# Left below-elbow myoelectric arm and hand

## Who needs it and why
- A group of limb clinics leases arms to adults who have lost the left hand below the elbow.
- Wearers use them hard all day and want an arm that looks designed, not a copy of skin.
- Muscle signals in the stump control a powered hand with four fingers and a thumb.

## Use
- Carries 8 kg hanging from hooked fingers, and keeps hold if the battery dies.
- Now and then takes 8 kg at the hand on a level forearm, thumb up or palm up.
- Picks up 0.5 kg between thumb and finger.
- The empty hand closes in 1 s.
- The hand turns at least 160° about the forearm, and holds 3.5 N m where it is set.
- Runs 12 hours on a charge, at 7.4 V like the clinics' test benches.

## Size and fit
- At most 1.1 kg with battery.
- At most 450 mm from elbow axis to middle fingertip; palm at most 100 mm wide without the thumb.
- Each arm fits its wearer's scan. Reference limb: 63 mm across, 79 mm from elbow axis to its end, 54 mm wide just above the condyles; upper arm 64 mm.
- The elbow bends at least 90°.
- The limb swells and shrinks during the day; the wearer adjusts the fit with one hand.

## Environment and safety
- Sweat and rain, no dipping.
- While charging, nothing moves and no skin contact is live.
- ISO 22523 and IEC 60601-1.

## Business
- 100 arms a year.
- Cost to make: at most €4,000.
- Clinics change a finger or battery themselves with hand tools.
- The maker is a small prosthetics firm with machining, sheet work, plastics and rubber processing, printing and electronics assembly, and suppliers for castings, mouldings, forgings and finishing.

**Design reasoning**

## What the loads ask for

A bag of 8 kg puts 80 N on four fingers, 20 N each. At the far end of the ring finger's 41 mm base segment that is 0.82 N m at the knuckle, and it must stay there without current.

A 0.5 kg object weighs 5 N. With rubber at a friction of 0.5 on both sides, thumb and finger must each press with 5 N.

The worst case for the socket is 8 kg at the hand with the forearm level. The stump is short, so the socket has to reach past the elbow to carry that moment.

## Where the drives go

| Question | Chosen | Alternative | Why it loses |
|---|---|---|---|
| Place of the motors | In the palm, pulling cords | In each finger | Between the joint barrels a 41 mm base segment leaves 33 mm; the motor unit is 40 mm long |
| | | In the forearm | The battery needs that room, and the cords would cross a wrist that turns half a turn |
| Motor and screw | One above the other | In line | 40 + 54 = 94 mm; wrist wall and knuckle sockets leave about 70 |
| Number of drives | Four | Five | The block would grow from 52 to 65 mm in width, and a 25 g motor and its train work against the cost aim |
| Turning the wrist | By the other hand, with a lock | Motor | Another drive to pay for and carry |
| Hanging the arm | On the elbow's condyles | Shoulder harness | One more thing to put on with one hand |

Index, middle finger and thumb have a drive each. Ring and little finger share the fourth: their common cord slides round its follower, so each closes until it touches.

## From motor to fingertip

Each 12 mm motor has a 5.3:1 gearhead and turns an M4 × 0.7 screw through 17 and 23 teeth. At the 1.6 A limit it gives 6.8 mN m, and the nut pulls 2π × 6.8 × 0.282 / 0.0976 mm per motor turn = 123 N. The thrust bearing is good for 590 N. The thread's lead angle is 3.6°, shallow enough to lock by friction, so no brake is needed.

A nut runs 27 mm/s unloaded. Knuckle and middle joint together take up 20.8 mm of cord, so a finger closes in 0.8 s.

| Straight digit, 5 N at the pad | Needs | Gets at the current limit |
|---|---|---|
| Index | 5 N × (87 + 3.4 × 46 mm) = 1.2 N m | (123 × 0.83 − 4) N × (4.8 + 3.4 × 4.15 mm) = 1.9 N m |
| Thumb | 5 N × 46 mm = 0.23 N m | (123 × 0.74 − 4) N × 5 mm = 0.44 N m |

The factors 0.83 and 0.74 are what friction on the way leaves of the cord's pull, and 4 N goes to the return springs. The finger's middle joint is coupled to its knuckle and, from straight, turns 3.4 times as fast, so its levers count 3.4 times. The straight digit is the worst place, because the cord's lever grows as the joints bend.

A single cord over several joints would bend whichever resists least. A steel coupler in each base segment therefore ties the middle joint to the knuckle. The end joint has a short cord lever and stays on its backstop until the segments behind it are stopped.

In each tip two screws press flanged brass bollards onto the cord. At 600 N and a friction of 0.08, each holds 2 × 0.08 × 600 = 96 N. With the fingers hooked at 90°, the hanging bag asks 820 N mm / 10.4 mm = 79 N of the ring finger's single strand, which runs under both. The cord creeps under pressure, so how much of the 600 N lasts has to be tested.

## A thumb that is set by hand

The thumb's cone swings 70° about an axis near the wrist's direction. Disc springs clamp a tongue of the chassis: 600 N × 0.3 × 2 faces × 4.25 mm = 1.5 N m of friction. Three rollers lead the cord across the swing axis, so swinging the thumb doesn't bend it.

## A wrist that locks

An acetal rotor turns in an aluminium housing, and a wave spring draws the hand onto its rim. A sprung bolt drops into one of nine notches, 22.5° apart. At 3.5 N m it carries 3,500 / 17.25 = 203 N on a flank of 2.5 × 2.5 mm, or 32 N/mm²; the aluminium yields at about 275. The bolt's guide in the nylon ring is still to be worked out. A pin in a groove limits the turn to 180°.

## Holding on to the elbow

Two frames, 2.5 mm thick, enclose the limb and the battery. Wings on the outer frame close to 54 mm behind the condyles, against 63 mm at the limb, and a yoke joins them. The rim is cut back to 44 mm from the elbow's axis at the fold, which lets the elbow bend to 105°. A lace and dial draw a tongue of this frame onto a soft liner, and one hand can turn the dial.

## Materials at a hundred arms a year

Sockets differ from wearer to wearer, and the hand has dozens of shapes. Moulds for all of these would break the cost aim, so printing does most of the work.

| Pieces | Material | Process |
|---|---|---|
| Finger and thumb segments, knuckle blocks, chassis, shells, frames, covers, joint trims | PA12 | Powder printing; pin seats reamed |
| Knuckle bars and studs, forearm plate | Resin | Resin printing, painted |
| Liner | Elastic resin | Printed to the scan |
| Grip pads | Nitrile rubber | Pressed in small moulds |
| Drive block plates | Aluminium 6061 | Laser-cut; bearing plates reamed |
| Wrist housing | Aluminium 6061 | Turned, notches milled |
| Wrist rotor | Acetal | Turned |
| Roller bracket | Aluminium 7075 | Milled |
| Gears | Brass | Turned, broached, hobbed |
| Drive nuts | Brass | Milled from flat bar |
| Lead screws | Stainless 304 | Rolled thread, turned journals |
| Couplers | Hard stainless strip | Laser-cut, eyes reamed |
| Lock bolt, anchor plates | Stainless 304 | Laser-cut |
| Gaskets and battery foams | Closed-cell foam | Laser-cut |

The chassis is printed lying, so the cords pull along its layers. One reaming set-up per plate fixes the gears' centre distance and the bearings' places.

Motors, bearings, pins, battery, charger, muscle sensors, switch and lace reel are bought.

## Supply and leads

A two-cell pack of 2,600 mAh lies between the stump's end and the wrist. Electronics at 150 mA use 1.8 Ah in 12 hours. The other 0.8 Ah runs all four motors at their rated 0.83 A for about 870 s, or some 540 openings and closings.

Four motors at 1.6 A and the electronics would draw 6.55 A, but the board's plug is rated at 6.5 A. The controller must therefore hold the motors together to 6 A, or 1.5 A each when all four stall; this limit isn't in the model yet. The arm then draws up to 6.15 A, for a second at most; the pack gives 10 A and the switch takes 8 A.

Power and sensor leads pass through the wrist's 8 mm bore, with about 35 mm free to take the twist. The charger switches the pack's output off while its supply is present.

## Assembly and service

The drive block is built and its board fitted outside the hand, then lowered into the chassis. Digits follow as units; the cords are threaded and clamped with the digits straight. Wrist, socket, harness and shells come next, then the pack and the covers.

To change a finger, the clinic opens the back shell, peels off the tip's pad, frees the cord and undoes one screw. The battery lifts out through a hatch after two cover screws, the switch's plug and the pack's own two plugs.

## Check against the brief

| Target | Verdict |
|---|---|
| 8 kg hanging, also without power | To be tested; cord clamps and screws have the margin above |
| 8 kg on a level forearm, thumb up | Missed; the socket's spars are estimated at 46 of the nylon's 48 N/mm², and 4% in hand is too little |
| The same, palm up | Missed; the open frames alone take about 3.5 kg by estimate |
| 0.5 kg pinch | Met, also with straight digits, at a friction of 0.5 |
| Closing in 1 s | Met at 7.4 V: 0.8 s, unloaded; on a nearly empty pack to be tested |
| Wrist turn 160° | Met: 180° |
| Wrist holds 3.5 N m | Not fully shown: the notches hold, the bolt's nylon guide isn't worked out. It locks in nine positions only; between them there is just friction, and the clinics must say whether steps of 22.5° will do |
| 12 h at 7.4 V | Met with a new pack for about 540 cycles; aged packs and daily use to be tested |
| 1.1 kg | Open: 950 g by estimate without the straps, which may add 150 g at most and have yet to be designed and weighed |
| 450 mm length, 100 mm palm | Met: about 404 and 88 mm |
| Limb fit, one-handed adjustment | Built to the reference limb; comfort to be tested |
| Elbow 90° | Met: 105° |
| Sweat and rain | To be tested; pack sealed, charger potted, board lacquered, but the hand's shells and drives have no seals; before the test, the shells' seam needs a gasket, and motors and bearings need seals or types that stand water |
| Safe charging | Nothing moves, as the pack's output is cut off; leakage to the electrodes to be tested |
| ISO 22523, IEC 60601-1 | To be tested, but only with the straps on: ISO 22523 asks for strength under the intended loads |
| Service in the clinic | Met with hand tools, and contact cement for the tip's pad |
| 100 a year | Met: the wearer's own pieces need no tools |
| €4,000 | Not costed; four drives, a hand-set wrist and printing serve it, but prices and working hours must be added up before release |

The open frames are the price of a socket that lets the elbow in and bends with it. Before any arm goes to a wearer, metal straps on the outer frame, which the model still lacks, must take the 8 kg both ways with a factor of two, and a loaded socket must show that they do and that the elbow still slips in. Their section, route and fixing have to be worked out together with the covers: over the spars less than 2 mm is free in places, the lace, sensors and cuff screws lie in the way, and a load palm up bends a flat strap across its thin side. Another weak spot is a straight finger pushed backward: its knuckle is estimated to take a set from about 20 N at the tip, though it should not crack at 40 N. This stays open too: the nylon knuckle block needs a thicker section or a metal core.

design.py (build123d, millimetres) builds the pieces and their assembly, and ends with product, the parts list, where each made piece names the folder of its shop programs. Its other words: bodies: what moves as one, the first standing still; joins: how the copies of a body hold; joints: a tree, each at 0 in the pose drawn; after: joints that move first; holds_by: the pair that keeps a setting, or hand, or load; stops: copies that meet at the end of a range; loops: pins that close a linkage; couples: gears, screws, belts and cables; springs: their two ends; cables: drawn only; order: each copy with the way it comes from, and how far; show: about six seconds of the product at work; stands: false if it is held, hung or bolted down; mounted: what a wall, door or bench holds; carries: the load of its use; yearly: how many are made in a year; spec: the ratings, loads, sizes and flows of such a product; drives: what moves each axis; tools: tool points with their payload. Part 1 of 5:

FILE: design.py
"""Left myoelectric below-elbow prosthesis: tendon-driven hand, hand-set wrist, laced socket under sculpted covers.

The arm's own frame: X runs from the wrist to the fingers, Z out of the back of the hand, Y toward the little finger.
"""
import math
from bisect import bisect
from collections import namedtuple
from functools import cache
from itertools import accumulate

from build123d import *


ARM = Location(Plane((0, 0, 251.4), x_dir=(0, 0, 1), z_dir=(-1, 0, 0)))  # fingers up, the elbow rim lowest
PLAY = 0.3  # between printed faces that move
BOND = 0.08  # glue line
FAR = 60  # reach of cutting bodies

# Fasteners: head diameter, head height and key size; clearance holes; heat-set inserts
CAP_HEAD = {1.6: (3, 1.6, 1.5), 2: (3.8, 2, 1.5), 3: (5.5, 3, 2.5)}
PAN_HEAD = {1.6: (3.2, 1.3), 2: (4, 1.6)}
SUNK_HEAD = {2: (4.5, 1.25, 1.3), 3: (6.7, 1.85, 2)}
CLEAR = {1.6: 1.8, 2: 2.4, 3: 3.4}
INSERT_LENGTH = {2: 3, 3: 4}

# Digit joints: a tongue between two cheeks, on a pin, with a torsion spring in the tongue's slot
# flex: range from straight; slot, spring_y, lane: places along the pin of the slot's sides, the spring and the tendon; gap: degrees between two joint plates;
# tendon: depth of the taut cord; lip: radius over which it leaves a channel; preload: degrees by which the spring is wound up in a straight joint.
# In a fist no spring passes 980 MPa, half the strength of its wire.
Hinge = namedtuple("Hinge", "barrel fork cheek pin_d pin flex slot spring_y tendon lip wire coil turns preload lane gap", defaults=[0, 0])
KNUCKLE = Hinge(barrel=4.5, fork=6.6, cheek=9, pin_d=3, pin=18, flex=90, slot=(-3.3, 4.2), spring_y=1, tendon=4.8, lip=3, wire=0.7, coil=7.6, turns=7, preload=44)
MIDDLE_JOINT = Hinge(barrel=3.5, fork=5.3, cheek=8, pin_d=2.5, pin=16, flex=90, slot=(-3.3, 3.2), spring_y=0.5, tendon=4.15, lip=3, wire=0.5, coil=5.8, turns=8, preload=70)
SMALL_JOINT = MIDDLE_JOINT._replace(cheek=7.4, pin=14)
# At an end joint the tendon runs on the pin itself. On this short lever the joint stays against its backstop while the digit closes
# and while its tip presses; it curls only when the segments behind it are stopped by what they hold.
END_JOINT = SMALL_JOINT._replace(fork=4.9, flex=46, slot=(-3, 3), spring_y=-0.9, tendon=1.65, wire=0.6, turns=5, preload=34, lane=2, gap=7)
SMALL_END_JOINT = END_JOINT._replace(cheek=7)
THUMB_JOINT = SMALL_JOINT._replace(fork=4.9, flex=60, slot=(-2.7, 2.7), spring_y=0, tendon=5, lip=5)
THUMB_END_JOINT = SMALL_END_JOINT._replace(gap=14)
PIN_PLAY, LEAD_IN = 0.1, 0.3  # pin seats and bores are reamed
SPRING_LEG, LEG_PLAY, COIL_GAP = 8, 0.6, 0.05
TENDON_D, CHANNEL_D, FLARE_R = 0.8, 2, 3.5
# A coupler crosses each base segment, from a lug over the knuckle to a pin under the middle joint: both joints run from 0 to 90 together,
# whatever the load and the hand's attitude. Pins: x and z from their joint's axis
LUG_AT, CRANK_AT, LUG_PIN, CRANK_PIN = (2.8, 5.3), (5.5, -2.7), (2, 6), (2, 10)
LUG_R, LUG_Y, CRANK_PIN_Y, COUPLER_LANE = 2.1, (-5, 1), -6.4, (KNUCKLE.slot[0], -1.9)
COUPLER_THICK, COUPLER_WIDTH, COUPLER_EYE, COUPLER_BORE = 0.91, 2.6, 4, 2.03
COUPLER_BOW = (5.5, 1.3)  # from each eye, along and aside: it passes round the joint pins

# Fingers: knuckle centre, fan and roll of its axis, link lengths, girth, bend of the knuckle as posed
Finger = namedtuple("Finger", "at fan roll base middle tip girth bend middle_joint end_joint")
FINGERS = {
    "index": Finger((96, -32, -7.3), -4.2, 0, 41, 24.5, 28.5, 1, 16.5, MIDDLE_JOINT, END_JOINT),
    "middle": Finger((101.5, -10.5, -5), 0, 5.5, 46, 24.5, 28.5, 1, 14, MIDDLE_JOINT, END_JOINT),
    "ring": Finger((99.5, 13, -5), 9, 4, 41, 24.5, 28.5, 1, 14, MIDDLE_JOINT, END_JOINT),
    "little": Finger((96, 35, -4), 12, 2, 33.5, 21.5, 24.5, 0.9, 14, SMALL_JOINT, SMALL_END_JOINT),
}
# Rows of a segment: share of its length, half width, height of the back, depth of the palm side
BASE_ROWS = [(-0.1, 10.1, 10.3, 8.4), (0.2, 10.2, 10.5, 8.5), (0.5, 9.8, 9.9, 8.2), (0.8, 9.2, 8.8, 7.6), (1.16, 8.6, 7.8, 7.2)]
MIDDLE_ROWS = [(-0.2, 8.5, 8.1, 7.1), (0.25, 8.6, 8.4, 7.3), (0.65, 8.4, 8.3, 7.3), (1.25, 7.8, 7.5, 7)]
TIP_ROWS = [(-0.15, 7.9, 7.7, 6.8), (0.2, 8.1, 7.7, 7), (0.5, 7.9, 7.4, 6.6), (0.74, 7, 6.6, 5.1), (0.89, 5.5, 5.4, 3), (0.97, 3.3, 3.8, 0.7), (1, 1, 2.3, -0.9)]
PAD_SEAM, PAD_CAP = 1, 5  # the grip pads begin this far under the joint axes, and rise over this length to cap the tips
KEEL = [(6.3, 0), (4.9, -3.6), (1.8, -6.1)]  # half section of the rigid core inside a pad
LIP = (2, 2.5)  # where the tendon bears on a segment the core runs out to the skin: length there, half width
COUPLER_LIP = (8.5, 4.2)  # the same where the coupler swings out beside the tendon
NOTCH, PAD_NOTCH = (2.2, 1), (-6, -PAD_SEAM)  # side notches: length, depth; heights of the one under the seam
# Two screws draw flanged bollards down on the tendon's turns, against a steel anchor plate in the tip. A bollard's neck sinks into a countersink, so the cord takes
# all of the screw's 600 N: at a friction of 0.08 each holds 96 N. Slackened, they let the tendon be drawn to length again
CLAMP_X, CLAMP_Z, THUMB_CLAMP_Z, CLAMP_POCKET, CLAMP_SCREW = (9, 14.5), -1.6, -2.2, 6.4, (2, 4)
BOLLARD, BOLLARD_FLANGE = (2.1, 2.8, 1.3), (4.5, 0.7)  # bore, neck, height; diameter, thickness
ANCHOR, ANCHOR_SINK, ANCHOR_PLAY = (5, 3.04), 3.8, 0.2  # width, thickness; diameter of its countersinks; room for the glue
KEEL_END = 18.8  # of a tip's core
CLAMP_SLOT = 2.8  # in the pad, for the driver and the tendon's tail
PLATE_PROUD, PLATE_SUNK, PLATE_TAB = 0.8, 0.65, (3.2, 3.2, 1.5)  # tab: length, half width at root and at tip
PLATE_REACH = {"base": 11.6, "middle": 11.6, "shield": 10.9, "chevron": 9.6}
STUD_X, STUD_Z, STUD_FOOT, STUD_TOP = 8.8, (9.6, 13.2), (8, 6.4), (4.8, 3.6)
# Knuckle block: head and shank as x from, x to, z from, z to
KNUCKLE_HEAD, KNUCKLE_SHANK, KNUCKLE_SCREW_X = (-8, 0, -7.6, 9), (-16.5, -8, -2, 6.4), -12.2
KNUCKLE_ARCH = (3, 6.8)  # the head is the backstop: half width of its top, height of its shoulders
KNUCKLE_CHIN = (-11.3, -4.2)  # end and top of the block's lip, on which the tendon bears
SHANK_WIDTH, SHANK_PLAY, SOCKET_WALL, ROOT_LEAN = 9, 0.2, 2.2, 14
# A finger that is pushed back levers on its socket's roof. Shank and socket have round corners, and above a step the socket reaches on toward the joint
SHANK_CORNER, SOCKET_REACH, SOCKET_STEP = 2.5, -5.2, 1
SOCKET_CORNERS, SOCKET_CHAMFER = (3.2, SHANK_CORNER + SOCKET_WALL), 1.2  # outside: below and above, and round the rear end
HEEL_LENGTH, HEEL_WIDTH = 3, 7  # a heel ties each socket's floor to the beam behind it
WINDOW_BESIDE, WINDOW_DROP = 1.3, 2  # the shells' window for the head: room at each side

# Thumb: the cone swings about an axis near the wrist's direction and carries the knuckle, twisted so that at the end of the swing its pad faces the index
THUMB_MOUNT = Pos(33.3, -32.5, -9.5) * Rot(Z=-76.5) * Rot(X=-8.5) * Rot(Y=6)
SWING, SWING_RANGE, CONE_RELIEF = 25, 70, 38
THUMB_KNUCKLE = Pos(32, 5.8, 1.1) * Rot(Z=5) * Rot(Y=18) * Rot(X=88)
THUMB_BASE, THUMB_TIP, THUMB_BEND = 23.5, 30, 30
CONE_ROWS = [(-1, -17.2, 17.2, -11.5, 10.6), (8, -14.2, 17.8, -12, 11), (19, -9.4, 17.4, -11, 11.4), (29, -4.2, 15.8, -9.2, 10.8), (39, -0.5, 13.8, -8, 9)]
THUMB_BASE_ROWS = [(-0.2, 7.6, 7.8, 7), (0.15, 7.9, 8, 7.3), (0.55, 7.6, 7.3, 7.6), (0.85, 6.9, 6.5, 6.8), (1.25, 6.5, 6, 6.2)]
THUMB_SEAM = (-2.65, -2.15, 0.35)  # along both flanks of the first segment: heights, depth
THUMB_TIP_ROWS = [(-0.15, 6.6, 6.3, 5.8), (0.12, 6.8, 5.9, 7.2), (0.45, 7.4, 4.4, 10), (0.72, 6.8, 3, 9), (0.89, 5.2, 1.8, 6.7), (0.97, 3.2, 0.5, 4.2), (1, 1, -1, 2.4)]
# Disc springs press a thin tongue of the chassis between a washer and a nut, both keyed to the cone: 600 N on two rings at a friction of 0.3 hold 1.5 N m.
# The cone turns on that screw's head and on a pin; between these two the tendon crosses the axis, so the swing doesn't draw on it.
# Pairs are places along the axis
SWING_BARREL, SWING_RING, SWING_TONGUE, SWING_POST, SWING_CHEEK = 5.5, 3, (-9.9, -5.8), (-3.2, 7), (7.3, 11.8)
SWING_WASHER, SWING_NUT, SWING_TAB, SWING_SPRINGS, SWING_SCREW, SWING_PIN = 1.52, 2.28, (10, 3), (3.2, 8, 2.16), 10, (3, 10)
SWING_SEAT = SWING_TONGUE[0] - SWING_WASHER - SWING_SPRINGS[2]
# Three rollers lead the thumb's tendon out from under the nuts, up, and over the swing axis. The first two are flanged and turn on hard studs in metal;
# the third lies in a slot, where a rounded cheek turns the cord into its plane
ROLLER, ROLLER_PIN, ROLLER_PLAY = (2.1, 5, 2), (2, 6), 0.2
TREAD, ROLLER_FLANGE, STUD_HEAD, STUD_PLAY = (4.8, 1.8), (6.2, 2.6), (3.5, 0.5), 0.1  # diameter and width: of the tread, over the flanges, of a stud's head
TURN_STUD, RISE_STUD = 5.5, 6.5
TREAD_R = (TREAD[0] + TENDON_D) / 2
RISE_WRAP, SWING_WRAP, CHEEK_AT, CHEEK_R = 58, (-180, -100), 3, 6  # degrees round the second and third roller; the cheek's distance from that one, and its radius
ROLLER_R = (ROLLER[1] + TENDON_D) / 2
SWING_ROLLER = THUMB_MOUNT * Rot(Y=SWING_RANGE / 2) * Pos(Z=-3.3) * Rot(X=-90)

# Palm rows: x, thumb side, little-finger side, palm, back, fullness of back and palm, height of the widest line
PALM_ROWS = [
    (4.3, -21, 22, -21, 14, 2.6, 2.2, -1),
    (12, -23.5, 29, -24.5, 14.2, 3, 2.8, -4),
    (20, -26.5, 34, -27, 14.2, 3, 3.2, -7),
    (35, -28.5, 38, -28, 13.8, 3.3, 2.9, -8),
    (50, -29, 40, -27, 13.2, 3.8, 2.55, -8),
    (62, -30.5, 41.5, -26.5, 12.6, 4.2, 2.55, -8),
    (73, -35, 43, -27, 11.7, 4, 3.4, -8),
    (84, -39, 43.5, -25, 10, 3.4, 4, -10),
    (94, -39.5, 43.5, -20, 8, 3.2, 4, -9),
    (106, -39, 43, -14, 5, 3.2, 4, -7),
]
THENAR_ROWS = [(-24, -21, 26, -14, 16, 2.8, 2.2, 0), (-14, -22.5, 28, -15.5, 15.8, 3, 2.2, 0), (-6, -20.3, 23, -15, 13.5, 2.7, 2.2, 0), (2, -16.8, 16.8, -12.5, 10.2, 2.2, 2.2, 0)]
PALM_WALL, PALM_FLOOR, SHELL_SPLIT, SEAM = 1.8, -22.3, -9.5, 0.2
PALM_PAD = [(23, -9), (62, -9), (67, -22), (81, -22), (81, 30), (66, 30), (61, 21), (23, 21)]  # it reaches over the ridge under the knuckles
PALM_PAD_SEAT, PALM_PAD_PROUD = -24, 2
BROW = [(93, 14), (93, 8), (102, -2), (110, -2), (110, 14)]  # the back falls away between the knuckles
WRIST_PLATE = [(-18, 5), (-17, 13), (-12.5, 17.3), (15, 17.3), (19, 13.5), (20, 5)]  # section of the flat where the ridges meet
WRIST_PLATE_END, FLANK_SEAM_X = 17, 11
GROOVE_END = (29.5, 2.3, 10.4)  # centre and width of the round end of the groove between the two middle ridges
# A bead follows the foot of the first ridge, then sweeps round to the first knuckle; another curls round the root of the thumb, and a third crosses its web
BEAD_D, BEAD_RUNS = 1.8, [[(19, -18.4, 9.9), (36, -22.8, 9), (52.5, -25.9, 8.5)], [(52.4, -25.2, 9.6), (52.8, -27.4, 5), (55.8, -28.6, 0.7), (62.3, -30.7, -2.4), (72, -34.2, -3)],
                          [(12, -18.4, 9.5), (9, -20.2, 6.8), (7.2, -21.2, 3), (8, -21.8, -1.5)], [(47, -29.4, -4.7), (52.7, -28.2, -4.3), (58, -29.3, -3.6)]]
# Ridges: y and z where each leaves the wrist plate, fan and lift of its bar
RIDGES = {"index": (-10.5, 17, -8, 0), "middle": (-3.5, 17.1, -2, 0), "ring": (8, 17.1, 6, 0), "little": (14, 16.8, 12, -0.3)}
# Knuckle hoods along each bar: x, half width, crest
HOOD_ROWS = [(-30, 1.5, 9), (-22, 6.6, 15.6), (-13, 10.2, 14.6), (-5, 11.2, 12.2), (4, 11.2, 9.8)]
# Knuckle bars: x, underside, top, half width below and above
BAR_ROWS = [(-22, 15.2, 19.3, 3.1, 2.2), (-14, 13.1, 18.9, 3.2, 2.1), (-6.5, 11.1, 17.3, 3.2, 2), (-0.2, 9.9, 14.5, 3.2, 1.9), (1.4, 9.7, 12, 3.2, 2.9)]
BAR_STEP_ROWS = [(-28.5, 18.6, 19.8, 1.9, 1.7), (-21.5, 18.6, 21.4, 2.1, 1.5), (-15.5, 18.4, 20.3, 2, 1.5), (-14.3, 18.3, 19.1, 2, 1.9)]
BAR_RIB_ROWS = [(-7, 16, 17.8, 0.8, 0.6), (-0.9, 13.8, 15.3, 0.8, 0.6)]
THUMB_BAR_ROWS = [(-19, 9, 13.4, 3, 2.2), (-12, 8.3, 15, 3, 1.9), (-2.4, 7.3, 13, 3, 1.9), (-0.3, 7.1, 10.2, 3, 2.7)]
THUMB_STUD = (7, 0, -2.2)  # centre along the segment, and drop against a finger's stud
BAR_SEAM = (0.6, 0.3)  # across each bar at its crest: width, depth

# Collar: x of each groove, its radius, and the radius of the rib that follows
COLLAR_RIBS = [(-27.5, 26.4, 28.3), (-23.5, 26.6, 27.3), (-20, 25.8, 26.7), (-15, 25.6, 26.6), (-10, 25.6, 26.7), (-5.5, 25.8, 28.2), (-0.7, 26.4, 0)]
COLLAR_BEADS, COLLAR_BEAD_D = [(-26.8, 28.1), (-5.9, 26.2)], 1.2  # x and radius: a fine rim at the rear edge, and a wire behind the front rib
FRONT_RING = [(-0.4, 25), (0.2, 26), (2, 25.8), (3, 24.6), (3, 23.2), (4, 22.4)]  # x and radius of the ring that turns with the hand

# Forearm: the socket's axis leaves the wrist toward the little finger and the palm
SOCKET_START, SOCKET_YAW, SOCKET_PITCH = -34, 8, 6
SOCKET = Pos(SOCKET_START, 0, 0) * Rot(Z=-SOCKET_YAW) * Rot(Y=-SOCKET_PITCH)
LACE_X = -109
COVER_WALL, COVER_SPLIT, COVER_LEAN = 1.8, 140, 0.28  # angles round the forearm count from its back toward the little finger
# Three lobes twist round it. Rows: x, angle of the seam, angle of the crease, then radii across the back, palm-side and thumb-side lobes
LOBE_STATIONS = ((0, 0.08, 0.2, 0.45, 0.72), (0, 0.25, 0.5, 0.74, 0.9), (0, 0.2, 0.5, 0.8))
FOREARM_ROWS = [
    (-27.7, -72, -152, 25, 25.8, 25.8, 25.4, 26, 26, 26, 26, 26, 26, 25.6, 26, 26, 25.8),
    (-36, -69, -138, 24.8, 26, 26, 25, 26, 26, 26.5, 26.5, 26.5, 26.5, 25.5, 26.2, 26.5, 26),
    (-47, -62, -113, 25.5, 27.5, 28, 25.5, 26, 26, 26.5, 27, 27.5, 27.5, 26.3, 27.5, 28, 27),
    (-60, -48, -89, 27.3, 30, 30.5, 28, 27, 27, 27, 27.5, 29.5, 29.7, 28, 29.5, 30, 29),
    (-76, -28, -71, 30, 33, 33.3, 31, 29.5, 28.5, 28.5, 30, 32.5, 32.7, 30.3, 32, 32.5, 31.8),
    (-92, -11, -56, 33.3, 36, 36.3, 34, 32.5, 31.5, 31.5, 34, 36, 35.5, 33.8, 34.5, 35.5, 35),
    (-107, -1, -52, 36, 38, 39, 37.5, 35.5, 34.5, 35, 37.5, 38, 37.7, 37.3, 39, 41, 39.5),
    (-119, 4, -47, 39, 38.5, 39.5, 39.5, 38, 37, 37.5, 40, 39.5, 39.3, 38.5, 42, 44, 42.5),
    (-132, 5, -35, 42, 38.5, 39, 40.5, 39.5, 39, 39.5, 41.5, 40.5, 40.5, 40, 43, 45, 44.3),
    (-142, 4, -22, 43, 39.5, 39.5, 41, 40.5, 40, 41, 42, 41, 42, 41.5, 43, 44, 44),
    (-149, 3, -14, 41.5, 39.5, 39.5, 40.5, 40.3, 40, 40.5, 41, 40, 40.3, 41, 41.3, 41.5, 41.6),
]
# Elbow cuff. Rows: x, lean, slant, radii at every 45 degrees; the rim is cut away on the thumb side for the elbow's fold
CUFF_ROWS = [
    (-149.4, 0.28, 0, 41.3, 39.7, 41, 40.8, 40.5, 41, 40, 40.3),
    (-154, 0.27, 0.04, 44, 40.5, 41.5, 41, 42, 42.5, 42, 44.5),
    (-166, 0.24, 0.18, 46, 41.5, 42.5, 42, 42.5, 43, 41.5, 47.5),
    (-185, 0.16, 0.44, 46, 41.5, 42.5, 42, 42, 41, 40, 47.5),
    (-204, 0.06, 0.72, 42.5, 40.5, 41, 40.5, 40.5, 39.5, 39.5, 44),
    (-216, 0, 0.9, 39, 39.3, 39.5, 39.8, 39.3, 39, 39.3, 41.5),
]
SLIT = ((-93, -56, 34), (-60, -88, 28))  # lens-shaped vent in the crease: x, angle and radius of its ends
SLIT_WIDTH = 2.8
PRY_NOTCH = (-41, -69, 2.4)  # where the seam meets the collar: end, angle, width
WRINKLE = ((-32, -36, 26.1), (-50, -35, 28.6), 1.3)  # a shallow furrow beside the button: ends as for the vent, and its half width
# Gold plate, in the dial's frame: corners of its rim and of its crown as x, half width, height
DIAL = SOCKET * Pos(LACE_X, -49, 0) * Rot(X=88)
SHIELD_FOOT = -27
SHIELD_RIM = [(33.5, 0, -8.5), (32.8, 11.5, -10.3), (31, 21, -14.3), (14, 25, -16.3), (-17, 17, -10), (-21, 0, -5.5)]
SHIELD_CROWN = [(12.5, 0, 0), (10.5, 7.5, 0), (4, 13.8, 0), (-1, 14, 0), (-10, 10, 0), (-13, 0, 0)]
BOSS_D, BOSS_HEIGHT = {"dial": 21, "button": 24, "port": 19}, 5  # the three round bosses
BUTTON = Pos(-42, 2, -1) * Rot(X=-6) * Pos(Z=24.2)
PORT = Pos(-200, 22, 23.5) * Rot(Y=-6)

# Drive block: four gearmotors, each over its own lead screw
DRIVES = ("index", "middle", "thumb", "ring")  # from the thumb side; the last also pulls the little finger
BLOCK_Y, DRIVE_PITCH, MOTOR_Z = 2.5, 13, -3
MODULE, PINION_TEETH, WHEEL_TEETH, GEAR_WIDTH, BACKLASH = 0.5, 17, 23, 3.5, 0.05
SCREW_Z = MOTOR_Z - MODULE * (PINION_TEETH + WHEEL_TEETH) / 2
DRIVE_Y = {name: BLOCK_Y + (k - 1.5) * DRIVE_PITCH for k, name in enumerate(DRIVES)}
MOTOR_D, MOTOR_LENGTHS, MOTOR_PILOT, MOTOR_HOLES, MOTOR_THREAD = 12, (10, 26, 4), 5, 9, 3.2  # lengths of gearhead, motor and encoder
SHAFT_D, GEAR_BORE, SHAFT_FLAT = 3, 3.04, 1  # the flat lies this far from the axis
GEAR_FLAT = SHAFT_FLAT + (GEAR_BORE - SHAFT_D) / 2  # the flat drives; retaining compound fills the play
SCREW_D, SCREW_LEAD = 4, 0.7  # M4: its lead angle of 3.6 degrees holds a grip without current
BEARING_D, BEARING_WIDTH, BEARING_FLANGE, BEARING_RACE = 6, 2.5, (7.2, 0.6), 4.2  # MF63ZZ
BEARING_SEAT = BEARING_D - 0.01  # N7
THRUST_BEARING, THRUST_WASHER, END_FLOAT = (8, 3.5), 1, 0.15  # F3-8M, 590 N static, takes the tendon's pull at the loaded end of each screw
STROKE, THUMB_STROKE, NUT_LENGTH, FOLLOWER_LENGTH, BUFFER_LENGTH, BUFFER_D = 24.5, 10, 4, 4, 3.5, 2.5
# A finger's nut homes on a strip of 90 Shore A on the front plate, 1.5 proud of the thrust bearing. At about 200 N/mm it stalls the drive within 0.7
STRIP_THICK, STRIP_TOP, STRIP_BORE = 5, 1.1, 8.5  # its top above the screws; its bays round the thrust bearings
SLACK = 0.2  # a nut runs on so far when its digit is open
ROD_PLAY, FOLLOWER_BORE, SADDLE_R, SADDLE_WIDTH, SADDLE_HUB = 0.08, 4.4, 2, 1.1, 3
EYE_D, EYE_WALL, EYE_LENGTH = 1.1, 0.8, 2  # the closed eye under the follower's hub
EYE_AT = (-SADDLE_HUB - EYE_D / 2, FOLLOWER_LENGTH - SADDLE_R - EYE_D / 2)
FOLLOWER_REBATE = 1.2  # in a corner of its back: at the end of its stroke the index's follower passes over the stud of the thumb's second roller
NUT_WIDTH, NUT_HEIGHT, NUT_TOP = 12.7, 7.938, 3.85  # 1/2 x 5/16 inch bar
ROD_D, ROD_LENGTH, ROD_AT, STRAND_AT, STRAND_HOLE = 2.02, 47, (4.8, 2.3), (4.5, -1.4), 1.5  # places beside and above a screw
STOP_SLEEVE = (ROD_D + ROD_PLAY, BUFFER_D, STROKE - THUMB_STROKE)
PLATE_THICK, GEAR_PLATE_THICK, PLATE_CORNER, PLATE_Z = 3.42, 1.52, 4, (-19.5, 3)
LEAD_WINDOW = 8.5  # a motor's plug passes it; the slit bush goes round the lead afterwards
MOTOR_X, GEAR_ROOM, SPACER_D, SPACER_Z = 29.5, 6.5, 4, -7.4
PILLAR_D, PILLAR_THREAD = 3.2, 5.5  # two pillars set the plates' distance
FRONT_X = MOTOR_X + STROKE + NUT_LENGTH + FOLLOWER_LENGTH + BUFFER_LENGTH + STRIP_THICK
GEAR_PLATE_X = MOTOR_X - PLATE_THICK - GEAR_ROOM - GEAR_PLATE_THICK
GEAR_X = 20.3
BETWEEN_Y = (BLOCK_Y - DRIVE_PITCH, BLOCK_Y + DRIVE_PITCH)  # spacers and fixing screws stand between the drives
SCREW_LENGTH = FRONT_X + PLATE_THICK + BEARING_FLANGE[1] - GEAR_X
# Shoulders of the thread, from the screw's gear end: the fingers pull toward the front plate, the thumb toward the motor plate
FINGER_THREAD = (MOTOR_X + BEARING_FLANGE[1] + END_FLOAT - GEAR_X, FRONT_X - THRUST_BEARING[1] - GEAR_X)
THUMB_THREAD = (MOTOR_X + THRUST_BEARING[1] - GEAR_X, FRONT_X - BEARING_FLANGE[1] - END_FLOAT - GEAR_X)

# Control board on lugs of the block's plates
BOARD_X, BOARD_WIDTH, BOARD_Z, BOARD_THICK, BOARD_CORNER, BOARD_HOLE = (22, FRONT_X + 5), 46, 3.8, 1, 2, 2.2
BOARD_SCREWS = [*((MOTOR_X - PLATE_THICK / 2, y) for y in BETWEEN_Y), (FRONT_X + PLATE_THICK / 2, BLOCK_Y)]
SIGNAL_PLUG, POWER_PLUG = (7.2, 8, 3.2), (9.5, 8, 2)  # mated length, width, height: Molex Pico-Clasp 6-way and Pico-Lock 2-way
PLUG_OVERHANG = 1.2
MOTOR_PLUG_Y = dict(zip(DRIVES, (BLOCK_Y + y for y in (-17.2, -7.3, 7.3, 17.2))))
POWER_PLUG_Y, SENSOR_PLUG_Y = -2.6, 7.7

# Chassis
WRIST_WALL, WRIST_WALL_HALF, CRADLE_TOP, FAIRLEAD_WALL = (4.3, 9.7), 16.8, -9.8, 4
DECK = [(75, -25), (81, -30), (87.5, -29), (92.5, -14), (92.5, -6), (91, 15), (87, 32), (80, 31), (75, 29)]
BEAM = [(66, -26.8), (76, -35), (86.5, -35), (87.5, -26), (92, -15), (92, -6), (90.5, 15), (87, 30), (85, 38), (77, 37), (66, 31.8), (66, 25.5), (80, 25.5),
        (82.5, 22), (82.5, 16), (84.2, 14), (84.2, -1), (82.5, -3), (82.5, -20.5), (66, -20.5)]
BEAM_Z = (-8.6, 2)  # the beam ties the knuckles' sockets to the rails, round the motor leads
DECK_Z, WEB_Y, HOLLOW_X = (-8, -4), (-10.7, 22), 44
RAIL_Z, RAIL_WIDTH = (-13, -1), 3  # side rails lead a hanging load past the drive block
WRIST_WEB = (12.7, -10.4, 15.4)  # face and sides of the web that backs the dovetail
BEEPER_AT, SOUND_HOLE_Y, SOUND_HOLE = (37.5, -13.4), -14.4, 2
MEMBRANE, MEMBRANE_SEAT = (5, 0.3), Pos(BEEPER_AT[0], SOUND_HOLE_Y, 9.8)  # it lets sound out and keeps water off the board
SHELL_SCREWS, SHELL_SEATS = [(13, -14), (13, 19), (86, 1.5)], (-16, -13, -4)  # heights of screw head, palm boss and back boss
DOVETAIL, DOVETAIL_Z, DOVETAIL_BOLTS = [(4, 11), (7.7, 13)], (-12, 9), [(-8, 5.6), (8, 5.6)]  # a straight driver reaches the bolts over the knuckles
TURN_LEAN = 12  # the first roller leans toward the thumb's nut
TURN_ROLLER = Pos(35.2, DRIVE_Y["thumb"] - TREAD_R, -18) * Rot(Y=-TURN_LEAN)
# Its bracket takes 175 N. It fills a window of the cradle, with its heel under the motor plate and its toe screwed down on the floor. x of heel, toe and end
BRACKET_X, BRACKET_WIDTH, BRACKET_FOOT, BRACKET_TOP = (26.5, 39.5, 45.2), 9.525, PALM_FLOOR + PLAY, -17
BRACKET_Y, BRACKET_SEAT = DRIVE_Y["thumb"] - NUT_WIDTH / 2 + 0.15, 3.8  # its side; how far its sloping seat runs past the stud
BRACKET_LAND, BRACKET_LANE = 3.6, 1.5  # width of the land that takes its screw; depth of the open lane beside it, in which the tendon runs free
BRACKET_SCREW_AT = (42.6, BRACKET_Y + BRACKET_LAND / 2)
RISE_AT = (-21.5, -16)  # this roller's stud stands in the motor plate
ROLLER_SHIM = (ROLLER[0], STUD_HEAD[0], BEARING_FLANGE[1] + 0.1)  # keeps it off the bearing's flange
RISE_ROLLER = Pos(MOTOR_X + ROLLER_SHIM[2] + ROLLER_FLANGE[1] / 2, *RISE_AT) * Rot(Y=90)

# Wrist unit: a hollow rotor in a plain bearing; a wave spring draws the hand against the housing's rim
WRIST_RANGE, HOUSING_D, HOUSING_X, HOUSING_RECESS = 180, 37, (-36, FRONT_RING[0][0]), 28
RIM_BORE, RIM_FLOOR = 32, -4
# A sprung bolt in the hand's ring drops into notches of that rim. The wearer presses it with the hand that turns the wrist
LOCK_ANGLE, LOCK_PITCH, LOCK_NOTCH, LOCK_THICK, LOCK_TRAVEL = 120, 22.5, (3.175, 2.8), 3.04, 3.1  # notch: width, depth
LOCK_X, LOCK_RADII, LOCK_HEAD = (-2.9, -0.3, 2.1), (11, 18.58, 29.1), (6.5, 1.8)  # back of tooth, back and front of stem; foot, tooth, head
LOCK_SPRING = (2.4, 3, 6.2)
LOCK_NOTCHES = [LOCK_ANGLE - WRIST_RANGE / 2 + k * LOCK_PITCH for k in range(round(WRIST_RANGE / LOCK_PITCH) + 1)]
ROTOR_D, ROTOR_PLAY, ROTOR_BORE, ROTOR_X, ROTOR_FLANGE, ROTOR_BOLT_R = 21, 0.1, 8, (-19, -3), (27, 3), 7.4
WAVE_SPRING = (21.6, 26.6, 2)
HOUSING_STEP = ROTOR_X[0] + ROTOR_FLANGE[1] + WAVE_SPRING[2]
STOP_R, STOP_ANGLE, STOP_PIN, STOP_PROUD = 13.2, LOCK_ANGLE + 180, (3, 8), 2.5
STOP_HOLE = (STOP_PIN[0] - 0.02, STOP_PIN[1] - STOP_PROUD + 1)
ROTOR_BOLT_ANGLES, NECK_SCREW_ANGLES, NECK_SCREW_X = (60, 180, 300), (45, 90, 135, 225, 270, 315), -32

# Socket, along its own axis
FRAME_WALL, LACE_GAP = 2.5, 4
FRAME_SPLIT, FRAME_GASKET, TIE_SPIGOT = 1, 1.5, 5.2  # round the battery the frames close on a foam gasket; spigots on the tie bosses set the gap
# The frames' neck laps the wrist housing by 29, inside the collar; the screws go through a thicker band behind it: its end and radius
NECK_X, NECK_R, NECK_BAND = (-41.5, -7), 21.6, (-37, 22.4)
NECK_BORE, HOOP_PLAY = HOUSING_D + 2 * PLAY, 0.5  # it slides on: 0.3 a side to the turned housing, 0.5 to the printed collar
TIE_X, TIE_BOSS, TIE_SEAT, TIE_SCREW = (-24, -78), (8, 7), 4, 8  # screws across the split; boss: diameter, length in each half
FRAME_ROWS = [(-4, 21.1), (-14, 21.8), (-26, 23), (-42, 24.7), (-58, 27.3), (-75, 30.2), (-95, 32.8), (-115, 34.6), (-140, 36), (-225, 36.4)]
# The liner only pads the limb. Its bead keeps it in the frames' groove while the arm is off; it folds inward and draws out through the cuff for washing
LINER_WALL, LINER_TIP, LINER_LIP, LINER_BEAD = 2, -91, 3, (-122, 4, 0.8)  # the lip stands past the frames' rim
# The wearer's scan gives the limb's shape, its length from the elbow's axis, and its width just above the condyles; rim, wings and yoke follow from these.
LIMB_ROWS, LIMB_LENGTH, WING_THROAT, UPPER_ARM_D = [(x, r - FRAME_WALL - LINER_WALL) for x, r in FRAME_ROWS[-3:]], 79, 54, 64
ELBOW_X, ELBOW_FLEX = LINER_TIP - LINER_WALL - LIMB_LENGTH, 105
# The frames' rim, seen along the elbow's axis and measured from it: cut deep at the fold, long over the condyles and round the back
RIM = [(44, -FAR), (44, -31), (13, -15), (6, -8), (-17, -8), (-29, 6), (-34, FAR)]
# Two rigid wings of the outer frame close behind the condyles: the arm and its load hang on their steep faces, and their ramps let the elbow in.
# A yoke round the back of the elbow keeps them together. From the elbow's axis: foot of the face, crest from and to, foot of the ramp
WING_X, WING_HEIGHT, WING_CREST_R = (-4, -10.5, -15, -33), 9, 5
YOKE_X, YOKE_R, YOKE_SHIFT = ELBOW_X + 6, 36.2, 1.5  # it lies off centre, thickest at the back
BATTERY_X, BATTERY_SECTION, CRADLE_RIBS, LEAD_WAY = (-87, -19), (37.4, 19), (-32, -70), 6
# The pack slides in through a hatch under the back cover, with play at the ribs; one foam pad presses on its end, one on its side
BATTERY_PLAY, BATTERY_FOAM, SIDE_FOAM_X, FOAM_FREE, FOAM_FITTED = 0.6, (16, 10), -34, 3, 2
BAY_X, BAY_HALF, BULKHEAD_X = (BATTERY_X[0], BATTERY_X[1] + FOAM_FITTED), BATTERY_SECTION[1] / 2 + BATTERY_PLAY, BATTERY_X[0] - 2
HATCH_LEAN, HATCH_RIM, HATCH_GASKET, HATCH_GAP = 8, 2.5, 2, 1.4  # a rim inside the cover shuts the hatch on a foam gasket
SILL_BRACE = 11  # the sill is solid down to this height where the hatch's corner comes near the button's window
HATCH = Pos(sum(BAY_X) / 2, 22) * Rot(Z=-HATCH_LEAN) * Rot(X=-90)
HATCH_SIZE = ((BAY_X[1] - BAY_X[0]) / math.cos(math.radians(HATCH_LEAN)), 2 * BAY_HALF)
SIDE_FOAM = Pos(SIDE_FOAM_X, BATTERY_SECTION[0] / 2 + FOAM_FITTED) * Rot(X=90)
END_FOAM = Pos(BATTERY_X[1], BATTERY_FOAM[0] / 2 + 1) * Rot(Y=90) * Rot(Z=90)
# Each muscle sensor slides in a window of the frames and rests there on two ears. Its face stands 1.5 inside the liner, and foam under the cuff presses it on the skin
SENSOR_X, SENSOR_SIZE, SENSOR_FACE, SENSOR_EAR = -143, (24, 15, 5), 30, (3, 11, 1)
SENSOR_FOAM, FOAM_SEAT = (19, 13, 6), 39.2
CHARGER, CHARGER_AT = (24, 14, 4), (-56, 7.5, 12.5)
# Each lead passes the wall between liner and battery in a grommet: hole, bore; y and z for the two sensors and the charging socket
GROMMET, GROMMET_AT = (5, 1.6), [(-5, 19), (-5, -19), (5, 19)]
# The pack's two plugs lie just under the hatch, on a foam pad that keeps them off the cells: middle and height of the pack's flat; the pad; the XT30, mated
PLUG_FLAT, PLUG_PAD, BATTERY_PLUG = (-70, 19), (20, BATTERY_SECTION[1], 1.5), (10.2, 20, 5.2)
PLUG_PAD_AT = Pos(*PLUG_FLAT) * Rot(X=-90)
BATTERY_PLUG_AT = PLUG_PAD_AT * Pos(0, 4.2, PLUG_PAD[2] + BATTERY_PLUG[2] / 2) * Rot(Z=-90)
CHARGE_PLUG_AT = PLUG_PAD_AT * Pos(0, -5.4, PLUG_PAD[2])
LACE_D, LACE_EYES, LACE_SLANT = 0.8, (-35, 20, 90, 160, 205), 15
# The lace draws a tongue of the outer frame about 2 into the liner: root, end, width, and the slots beside it, under the lace and at the root
TONGUE_X, TONGUE_WIDTH, TONGUE_SLOT, ROOT_SLOT = (-99, YOKE_X + 6), 26, 8, 3
# The two spars beside those slots carry a load on the level forearm to the yoke. They are thicker outward: from, to, and by how much
SPAR_X, SPAR_PROUD = (-75, TONGUE_X[1]), 1
FRAME_VENT, FRAME_VENT_ANGLES = (-96, 12), {1: (25, 155), -1: (25, 50, 130)}  # x, length: they lie behind the bulkhead, and drain the liner's end
LINER_VENT_D, LINER_VENTS = 4, [(-150, 13), (-159, 13), (-132, -13), (-141, -13), (-115, 17), (-107, 8), (-107, -8), (-107, -19)]  # they go on through the frames
REEL_D, REEL_SEAT, REEL_HEIGHT = 14, -8, 6
REEL_KNOB = (12, 2.4, 10)  # diameter, height, across its flats
DIAL_SCREW, DIAL_CLEAR = (1.6, 4), 0.4
SWITCH_BODY, SWITCH_FLANGE, PLUNGER, BUTTON_TRAVEL, BUTTON_LIFT = (11, 8), (13, 0.8), (7, 4.5), 1, 1.4
SWITCH_PLUG = (8, 4.5, 4)
CHARGE_SOCKET = (8, 6)
# Cover screws: x, angle round the forearm, length
COVER_SCREWS = {"back": [(-43.5, 95, 6), (-126.5, 95, 6)], "front": [(-76, 205, 6), (-125, 205, 6)], "cuff": [(-188, 37, 8), (-180, 143, 8)]}


# ---------------------------------------------------------------- bodies that features are made from

def tan(degrees):
    return math.tan(math.radians(degrees))


def polar(radius, degrees):
    return radius * math.cos(math.radians(degrees)), radius * math.sin(math.radians(degrees))


def point(frame, *xyz):
    return (frame * Pos(*xyz)).position


def way(frame, *xyz):
    return (point(frame, *xyz) - frame.position).normalized()


def block(x0, x1, y0, y1, z0, z1):
    return Solid.make_box(abs(x1 - x0), abs(y1 - y0), abs(z1 - z0), Plane((min(x0, x1), min(y0, y1), min(z0, z1))))


def rod(a, b, d, d_end=None):
    """A cylinder, or a cone, from a to b."""
    run = Vector(b) - Vector(a)
    plane = Plane(a, z_dir=run)
    return Solid.make_cone(d / 2, d_end / 2, run.length, plane) if d_end else Solid.make_cylinder(d / 2, run.length, plane)


def barrel(radius, y0, y1):
    return rod((0, y0, 0), (0, y1, 0), 2 * radius)


def prism(axis, outline, a, b, corner=0.0):
    """An outline in the two other coordinates, drawn out along that axis from a to b."""
    k = "xyz".index(axis)
    face = Face(Wire.make_polygon([(*p[:k], a, *p[k:]) for p in outline]))
    if corner:
        face = face.fillet_2d(corner, face.vertices())
    return Solid.extrude(face, Vector([(b - a) * (i == k) for i in range(3)]))


def oblong(u0, u1, v0, v1):
    return [(u0, v0), (u1, v0), (u1, v1), (u0, v1)]


def turned(profile, axis=Axis.X):
    """A solid of revolution from (length, radius) corners."""
    corners = [(s, 0, r) if axis == Axis.X else (r, 0, s) for s, r in profile]
    return Solid.revolve(Face(Wire.make_polygon(corners)), 360, axis)


def fairlead(a, b, d, flares):
    """A bore from a to b whose mouths open like a trumpet, by so many degrees each."""
    length = (Vector(b) - Vector(a)).length
    arcs = [[Vector(end + inward * (polar(FLARE_R, flare)[1] - polar(FLARE_R, angle)[1]), d / 2 + FLARE_R - polar(FLARE_R, angle)[0]) for angle in (flare, flare / 2, 0)]
            for end, inward, flare in zip((0, length), (1, -1), flares)]
    corners = [arcs[0][0], Vector(0, 0), Vector(length, 0), arcs[1][0]]
    outline = Wire([*(Edge.make_three_point_arc(*arc) for arc, flare in zip(arcs, flares) if flare), Edge.make_line(arcs[0][-1], arcs[1][-1]),
                    *(Edge.make_line(p, q) for p, q in zip(corners, corners[1:]))])
    return facing(a, Vector(b) - Vector(a)) * Rot(Y=-90) * Solid.revolve(Face(outline), 360, Axis.X)


def faceted(rows):
    """A bar of trapezoid sections along X."""
    return Solid.make_loft([Wire.make_polygon([(x, -low, z0), (x, low, z0), (x, high, z1), (x, -high, z1)]) for x, z0, z1, low, high in rows], ruled=True)


def countersink(size, depth):
    """The hole for a countersunk screw whose head lies flush at z = 0."""
    head, height, _ = SUNK_HEAD[size]
    bore = CLEAR[size] / 2
    return turned([(3, 0), (3, head / 2 + 0.1), (0.1, head / 2 + 0.1), (bore - head / 2, bore), (-depth, bore), (-depth, 0)], Axis.Z)


def insert_hole(size, deeper=1.0):
    return rod((0, 0, 0), (0, 0, -INSERT_LENGTH[size] - deeper), size + 1)


def even(rows, count):
    """Rows at even steps, on curves that pass through the given ones and never overshoot them."""
    steps = [math.hypot(b[0] - a[0], max(abs(v - u) for u, v in zip(a[1:5], b[1:5]))) for a, b in zip(rows, rows[1:])]
    rates = [[(v - u) / h for u, v in zip(a, b)] for a, b, h in zip(rows, rows[1:], steps)]
    slopes = [rates[0], *([2 * p * q / (p + q) if p * q > 0 else 0 for p, q in zip(a, b)] for a, b in zip(rates, rates[1:])), rates[-1]]
    run, out = [0, *accumulate(steps)], []
    for i in range(count):
        s = i * run[-1] / (count - 1)
        k = min(bisect(run, s), len(steps)) - 1
        t, h = (s - run[k]) / steps[k], steps[k]
        out.append([(1 + 2 * t) * (1 - t) ** 2 * a + t * (1 - t) ** 2 * h * p + t * t * (3 - 2 * t) * b + t * t * (t - 1) * h * q
                    for a, b, p, q in zip(rows[k], rows[k + 1], slopes[k], slopes[k + 1])])
    return out


def section(x, y0, y1, z0, z1, above=2.2, below=2.2, mid=0.0):
    """The outline across X: two half superellipses that meet at height mid."""
    y, half, edges, spans = (y0 + y1) / 2, (y1 - y0) / 2, [], 8
    for high, power in ((z1 - mid, above), (z0 - mid, below)):
        turns = [k * math.pi / 200 for k in range(201)]
        fine = [Vector(x, y + half * math.copysign(abs(math.cos(t)) ** (2 / power), math.cos(t)), mid + high * round(math.sin(t), 9) ** (2 / power)) for t in turns]
        run = [0, *accumulate((b - a).length for a, b in zip(fine, fine[1:]))]
        spots = [(bisect(run, s := run[-1] * k / spans) - 1, s) for k in range(1, spans)]
        points = [fine[0], *(fine[i] + (fine[i + 1] - fine[i]) * ((s - run[i]) / (run[i + 1] - run[i])) for i, s in spots), fine[-1]]
        ends = [Vector(0, 0, sign * math.copysign(run[-1] / spans, high)) for sign in (1, -1)]
        edges.append(Edge.make_spline(points, ends, parameters=list(range(spans + 1)), scale=False))
    return Wire(edges)


def body(rows, grow=0.0, count=7):
    """A smooth solid along X through rows (x, y0, y1, z0, z1, ...), larger all round by grow."""
    return Solid.make_loft([section(x, y0 - grow, y1 + grow, z0 - grow, z1 + grow, *rest) for x, y0, y1, z0, z1, *rest in even(rows, count)])


# ---------------------------------------------------------------- fingers and thumb
# A segment lies along X from its own joint axis, which is Y; it closes toward -Z.

Segment = namedtuple("Segment", "rows length girth root nose plates pad notches")


def base_segment(f):
    return Segment(tuple(BASE_ROWS), f.base, f.girth, KNUCKLE, f.middle_joint, ("base",), 1.08 * f.girth, ((2.2, 4.8), PAD_NOTCH))


def middle_segment(f):
    return Segment(tuple(MIDDLE_ROWS), f.middle, f.girth, f.middle_joint, f.end_joint, ("middle", "shield"), f.girth, ((1.7, 4.3), PAD_NOTCH))


def tip_segment(f):
    return Segment(tuple(TIP_ROWS), f.tip, f.girth, f.end_joint, None, ("chevron",), 0.9 * f.girth, ((1.1, 3.7), PAD_NOTCH))

THUMB_BASE_SEGMENT = Segment(tuple(THUMB_BASE_ROWS), THUMB_BASE, 1, THUMB_JOINT, THUMB_END_JOINT, ("shield",), None, ((-1.6, 0.8), (-6.5, -3.2)))
THUMB_TIP_SEGMENT = Segment(tuple(THUMB_TIP_ROWS), THUMB_TIP, 1, THUMB_END_JOINT, None, ("chevron",), 0.8, ((-2.4, 0), (-9, -4.2)))


@cache
def segment_skin(s, grow=0.0):
    rows = [(t * s.length, -w * s.girth, w * s.girth, -down, up * s.girth, 2.4, 2.1, (up * s.girth - down) / 2 + 0.08 * w) for t, w, up, down in s.rows]
    if s.nose:
        return body(rows, grow, 6)
    return body(rows[:4], grow, 6) if grow else body(rows, count=14)


def plate_zone(s, kind, grow=0.0, notch=True):
    """The plan of a joint plate, drawn up from just over the barrel: a point along the segment, two wings, and a tab or its notch."""
    at_nose = kind in ("base", "shield")
    hinge = s.nose if at_nose else s.root
    size = 1 if hinge in (MIDDLE_JOINT, END_JOINT) else FINGERS["little"].girth
    reach, (tab, wide, narrow) = PLATE_REACH[kind] * size, PLATE_TAB
    waist = (4.4 if kind == "shield" else 3.3) * size
    half = [(reach + grow, 0.8 + grow), (reach - 1 + grow, 1.7 + grow), (0.6 * reach, waist + grow), (3.3 + grow, 5.3 * size + grow), (2 + grow, 6.8 * size + grow), (2 + grow, 12)]
    if not notch:
        half += [(-1, 12)]
    elif at_nose:
        half += [(0.15, 12), (0.15, wide), (-tab, narrow)]
    else:
        half += [(0.15, 12), (0.15, wide + PLAY), (tab + PLAY, narrow + PLAY)]
    outline = half + [(x, -y) for x, y in reversed(half)]
    gap = (hinge.cheek + 1) * tan(hinge.gap / 2)
    return prism("z", [(s.length - x - gap if at_nose else x + gap, y) for x, y in outline], hinge.barrel + 0.1 - grow, 20)


def pad_span(s):
    start = CRANK_AT[0] + CRANK_PIN[0] if has_crank(s) else s.root.barrel + 1.6
    return start, s.length - s.nose.barrel - 1.8 if s.nose else s.length + 2


def has_crank(s):
    return s.root in (MIDDLE_JOINT, SMALL_JOINT)


def keel(s):
    """The rigid core that a grip pad wraps; it carries the tendon."""
    start, end = pad_span(s)
    outline = [(y * s.pad, z) for y, z in KEEL] + [(-y * s.pad, z) for y, z in reversed(KEEL)]
    if not s.nose:
        taper = 1 if s == THUMB_TIP_SEGMENT else 0.75 * s.girth
        return Solid.make_loft([Wire.make_polygon([(x, y * size, z * size) for y, z in outline]) for x, size in ((start, 1), (KEEL_END, taper))], ruled=True)
    with BuildPart() as core:
        add(prism("x", outline, start, end))
        length, half = LIP
        add(block(start, s.rows[1][3] * tan(s.root.flex / 2) + length, -half, half, -10, -1))
        if s.root == KNUCKLE:
            length, half = COUPLER_LIP
            add(block(end, s.length - s.rows[3][3] * tan(s.nose.flex / 2) - length, -half, half, -10, -1))
    return core.part


def pad_seam(s, x0, x1):
    """The line at which a pad ends on the flanks."""
    cap = s.length - PAD_CAP
    return [(x0, -PAD_SEAM), (x1, -PAD_SEAM)] if s.nose else [(x0, -PAD_SEAM), (cap, -PAD_SEAM), (x1, x1 - cap - PAD_SEAM)]


def clamp_z(s):
    return THUMB_CLAMP_Z if s == THUMB_TIP_SEGMENT else CLAMP_Z


def clamp_outline(width):
    with BuildSketch() as outline:
        with Locations((sum(CLAMP_X) / 2, 0)):
            SlotCenterToCenter(CLAMP_X[1] - CLAMP_X[0], width)
    return outline.sketch


def pad_zone(s):
    start, end = pad_span(s)
    return prism("y", [*pad_seam(s, start, end), (end, -15), (start, -15)], -15, 15)


def spring_width(h):
    """From leg to leg."""
    return h.turns * (h.wire + COIL_GAP)


def leg_hole(h, side):
    """A slanted hole holds the spring's leg at its mouth and at its tip; side is 1 in the outer segment, -1 in the inner."""
    mouth = math.sqrt((h.barrel + 0.2) ** 2 - ((h.coil - h.wire) / 2) ** 2)
    ends = [(side * x, h.spring_y + side * spring_width(h) / 2, h.coil / 2 + LEG_PLAY * (0.5 - (x - mouth) / (SPRING_LEG - mouth))) for x in (-0.5, SPRING_LEG + 1)]
    return rod(*ends, h.wire + LEG_PLAY)


def fold(h, side):
    """All that lies beyond a segment's end: a backstop above the axis, a slope below it that lets the joint close."""
    return prism("y", [(0, 0), (0, 25), (-side * 30, 25), (-side * 30, -25), (side * 25 * tan(h.flex / 2), -25)], -25, 25)


def cheeks(h):
    return [barrel(h.barrel, side * h.fork, side * h.cheek) for side in (1, -1)]


def fork_cuts(h):
    """Room for the tongue, the pin's seat with its lead-in, and the hole for the spring's leg. The seat goes through, so that the pin can be pressed out."""
    mouth = [(0, pin_side(h) * (h.cheek + step), 0) for step in (-2 * LEAD_IN, LEAD_IN)]
    return [barrel(h.barrel + PLAY, -h.fork, h.fork), barrel(h.pin_d / 2, -15, 15), rod(*mouth, h.pin_d - 2 * LEAD_IN, h.pin_d + 4 * LEAD_IN), leg_hole(h, 1)]


def pin_side(h):
    return -1 if h in (THUMB_JOINT, THUMB_END_JOINT) else 1


def tongue(h):
    return barrel(h.barrel, PLAY - h.fork, h.fork - PLAY)


def tongue_cuts(h):
    """Room for the cheeks and for the spring, and the bore that runs on the pin."""
    mouth = [(0, pin_side(h) * (h.fork - PLAY + step), 0) for step in (-2 * LEAD_IN, LEAD_IN)]
    return [*(barrel(h.barrel + 0.5, side * (h.fork - PLAY), side * 15) for side in (1, -1)), barrel(h.barrel + 0.2, *h.slot),
            barrel((h.pin_d + PIN_PLAY) / 2, -15, 15), rod(*mouth, h.pin_d - 2 * LEAD_IN, h.pin_d + 4 * LEAD_IN), leg_hole(h, -1)]


def side_notches(s):
    length, depth = NOTCH
    x, (_, half, up, down) = s.length * 0.49, s.rows[2]
    cuts = []
    for z0, z1 in s.notches:
        z = (z0 + z1) / 2
        flank = half * s.girth * (1 - (abs(z) / ((up * s.girth if z > 0 else down) + 1)) ** 2.4) ** (1 / 2.4)
        cuts += [block(x - length / 2, x + length / 2, side * (flank - depth), side * 15, z0, z1) for side in (1, -1)]
    return cuts


def lip_centre(h):
    """Centre of the arc over which the tendon enters a segment, as x and z."""
    depth = h.tendon + TENDON_D / 2 + h.lip
    return max(depth * tan(h.flex / 2), h.barrel + 1.5), -depth


def channel_ends(s):
    """The taut tendon over a segment's two lips; in a tip it runs on to the first bollard."""
    start = Vector(lip_centre(s.root)[0], s.root.lane, -s.root.tendon)
    if s.nose:
        return start, Vector(s.length - lip_centre(s.nose)[0], s.nose.lane, -s.nose.tendon)
    return start, Vector(CLAMP_X[0], s.root.lane, clamp_z(s) - TENDON_D)


def channel(s):
    """The tendon's way through a segment: its floor falls away in an arc at each mouth."""
    start, end = channel_ends(s)
    radii = s.root.lip, (s.nose or s.root).lip
    centres = [Vector(spot.X, spot.Z - TENDON_D / 2 - r) for spot, r in zip((start, end), radii)]
    run = centres[1] - centres[0]
    top = 90 + math.degrees(math.atan2(run.Y, run.X) + math.asin((radii[1] - radii[0]) / run.length))
    first, second = ([centre + polar(r, angle) for angle in angles] for centre, r, angles in zip(centres, radii, ((170, 140, top), (top, 50, 10))))
    floor = [first[-1], second[0]]
    last = s.length + 1 if s.nose else floor[1].X + 1
    with BuildSketch(Plane.XZ) as outline:
        with BuildLine():
            ThreePointArc(*first)
            Line(*floor)
            if s.nose:
                ThreePointArc(*second)
            leave = second[-1] if s.nose else floor[1]
            Polyline(leave, (last, leave.Y), (last, floor[1].Y + CHANNEL_D), *(spot + (0, CHANNEL_D) for spot in floor[::-1]), (-1, floor[0].Y + CHANNEL_D), (-1, first[0].Y), first[0])
        make_face()
    plan = [(-1, start.Y), (start.X, start.Y), (end.X, end.Y), (s.length + 1, end.Y)]
    lane = prism("z", [(x, y + CHANNEL_D / 2) for x, y in plan] + [(x, y - CHANNEL_D / 2) for x, y in reversed(plan)], -15, 15)
    return Solid.extrude(Pos(Y=-5) * outline.sketch.face(), (0, 10, 0)) & lane


def coupler_length(base):
    return math.hypot(base + CRANK_AT[0] - LUG_AT[0], CRANK_AT[1] - LUG_AT[1])


def middle_bend(f, bend):
    """The angle at which the coupler holds the middle joint when the knuckle is bent so far."""
    run, crank = Vector(f.base, 0, 0) - point(Rot(Y=-bend), LUG_AT[0], 0, LUG_AT[1]), math.hypot(*CRANK_AT)
    spread = math.acos((coupler_length(f.base) ** 2 - run.length ** 2 - crank ** 2) / (2 * run.length * crank))
    return math.degrees(spread - math.atan2(run.Z, run.X) + math.atan2(CRANK_AT[1], CRANK_AT[0]))


def lug(grow=0.0):
    """Carries the coupler's pin, ahead of the knuckle's backstop."""
    (x, z), r, ys = LUG_AT, LUG_R + grow, (LUG_Y[0] - grow, LUG_Y[1] + grow)
    return Pos(x, 0, z) * barrel(r, *ys) + block(-1, x, *ys, z - r, z + r)


def coupler_way(s):
    """What the coupler sweeps in a base segment, or its pocket and its pin's seat in a middle segment."""
    eye = COUPLER_EYE / 2 + PLAY
    if has_crank(s):
        x, z = CRANK_AT
        return [Pos(x, 0, z) * barrel(eye, *COUPLER_LANE), prism("y", [(-1, z + eye), (x, z + eye), (x + eye, z), (x + eye + 0.4, -9), (-1, -9)], *COUPLER_LANE),
                Pos(x, 0, z) * barrel(CRANK_PIN[0] / 2, -15, 15)]
    top, end, ys = math.hypot(*LUG_AT) + eye, s.length, (LUG_Y[0] - PLAY, LUG_Y[1] + PLAY)
    return [lug(PLAY), barrel(top, *ys) & block(-1, LUG_AT[0] + 1, *ys, LUG_AT[1], top),
            prism("y", [(-1, top), (5, top), (9, top - 0.9), (end - 4, 0.8), (end, 0.8), (end, -9), (end - 7, -9), (4, -1.5), (-1, -1.5)], *COUPLER_LANE)]


def segment(s):
    with BuildPart() as piece:
        add(segment_skin(s))
        for kind in s.plates:  # seats of the joint plates
            add(plate_zone(s, kind, 0.2, notch=False) - segment_skin(s, -PLATE_SUNK - BOND), mode=Mode.SUBTRACT)
        if s.root.gap or has_crank(s):  # room for the tab of the plate behind
            tab, wide, narrow = PLATE_TAB
            half = [(-1, wide + 1.2), (tab + 1, narrow + PLAY)]
            add(prism("z", half + [(x, -y) for x, y in reversed(half)], 0, 20) - segment_skin(s, -PLATE_SUNK - 0.5), mode=Mode.SUBTRACT)
        add(fold(s.root, 1), mode=Mode.SUBTRACT)
        if s.root == KNUCKLE:  # the root leans away from the knuckle's hood, all but the backstop
            add(prism("y", [(0, 0), (0, 15), (15 * tan(ROOT_LEAN), 15)], -15, 15) - block(-1, 5, -KNUCKLE.fork, KNUCKLE.fork, 0, KNUCKLE_HEAD[3]), mode=Mode.SUBTRACT)
        else:  # the barrel shows as a flat disc
            add([barrel(s.root.barrel + 0.3, side * s.root.cheek, side * 15) for side in (1, -1)], mode=Mode.SUBTRACT)
        add(cheeks(s.root))
        add(fork_cuts(s.root), mode=Mode.SUBTRACT)
        if s.nose:
            with Locations((s.length, 0, 0)):
                add(fold(s.nose, -1), mode=Mode.SUBTRACT)
                add(tongue(s.nose))
                add(tongue_cuts(s.nose), mode=Mode.SUBTRACT)
        else:  # pockets of the tendon's clamps and of their anchor plate, with room under the screws
            extrude(Pos(Z=clamp_z(s)) * clamp_outline(CLAMP_POCKET), -10, mode=Mode.SUBTRACT)
            extrude(Pos(Z=clamp_z(s)) * clamp_outline(ANCHOR[0] + 2 * ANCHOR_PLAY), ANCHOR[1], mode=Mode.SUBTRACT)
            add([rod((x, 0, clamp_z(s)), (x, 0, clamp_z(s) + ANCHOR[1] + 1), CLEAR[CLAMP_SCREW[0]]) for x in CLAMP_X], mode=Mode.SUBTRACT)
        if s.root == KNUCKLE or s == THUMB_BASE_SEGMENT:
            add(stud_seat(s), mode=Mode.SUBTRACT)
        if s.pad:
            add(pad_zone(s) - keel(s), mode=Mode.SUBTRACT)
        else:
            add(block(*pad_span(s), -15, 15, *THUMB_SEAM[:2]) - segment_skin(s, -THUMB_SEAM[2]), mode=Mode.SUBTRACT)
        if s.root == KNUCKLE or has_crank(s):
            add(coupler_way(s), mode=Mode.SUBTRACT)
        add([channel(s), *side_notches(s)], mode=Mode.SUBTRACT)
    return piece.part


def pad_blank(s):
    """A segment's palm side, before its core is taken out."""
    with BuildPart() as blank:
        add(segment_skin(s))
        add(pad_zone(s), mode=Mode.INTERSECT)
        add(fold(s.root, 1), mode=Mode.SUBTRACT)
        if s.nose:
            add(Pos(s.length, 0, 0) * fold(s.nose, -1), mode=Mode.SUBTRACT)
        else:
            extrude(clamp_outline(CLAMP_SLOT), -15, mode=Mode.SUBTRACT)
        add(side_notches(s), mode=Mode.SUBTRACT)
    return blank.part


def pad_core(s):
    """What a pad leaves room for: the keel, and in a tip the heads of the bollards' screws."""
    d, height = PAN_HEAD[CLAMP_SCREW[0]]
    return keel(s) if s.nose else keel(s) + [rod((x, 0, 0), (x, 0, clamp_z(s) - BOLLARD[2] - height), BOLLARD_FLANGE[0] + 0.4, d + 0.4) for x in CLAMP_X]


def grip_pad(s):
    with BuildPart() as piece:
        add(pad_blank(s))
        add(pad_core(s), mode=Mode.SUBTRACT)
    return piece.part


def joint_plate(s, kind):
    with BuildPart() as piece:
        add(plate_zone(s, kind))
        add(segment_skin(s, PLATE_PROUD), mode=Mode.INTERSECT)
        add(segment_skin(s, -PLATE_SUNK), mode=Mode.SUBTRACT)
    return piece.part


INDEX, MIDDLE, LITTLE = FINGERS["index"], FINGERS["middle"], FINGERS["little"]
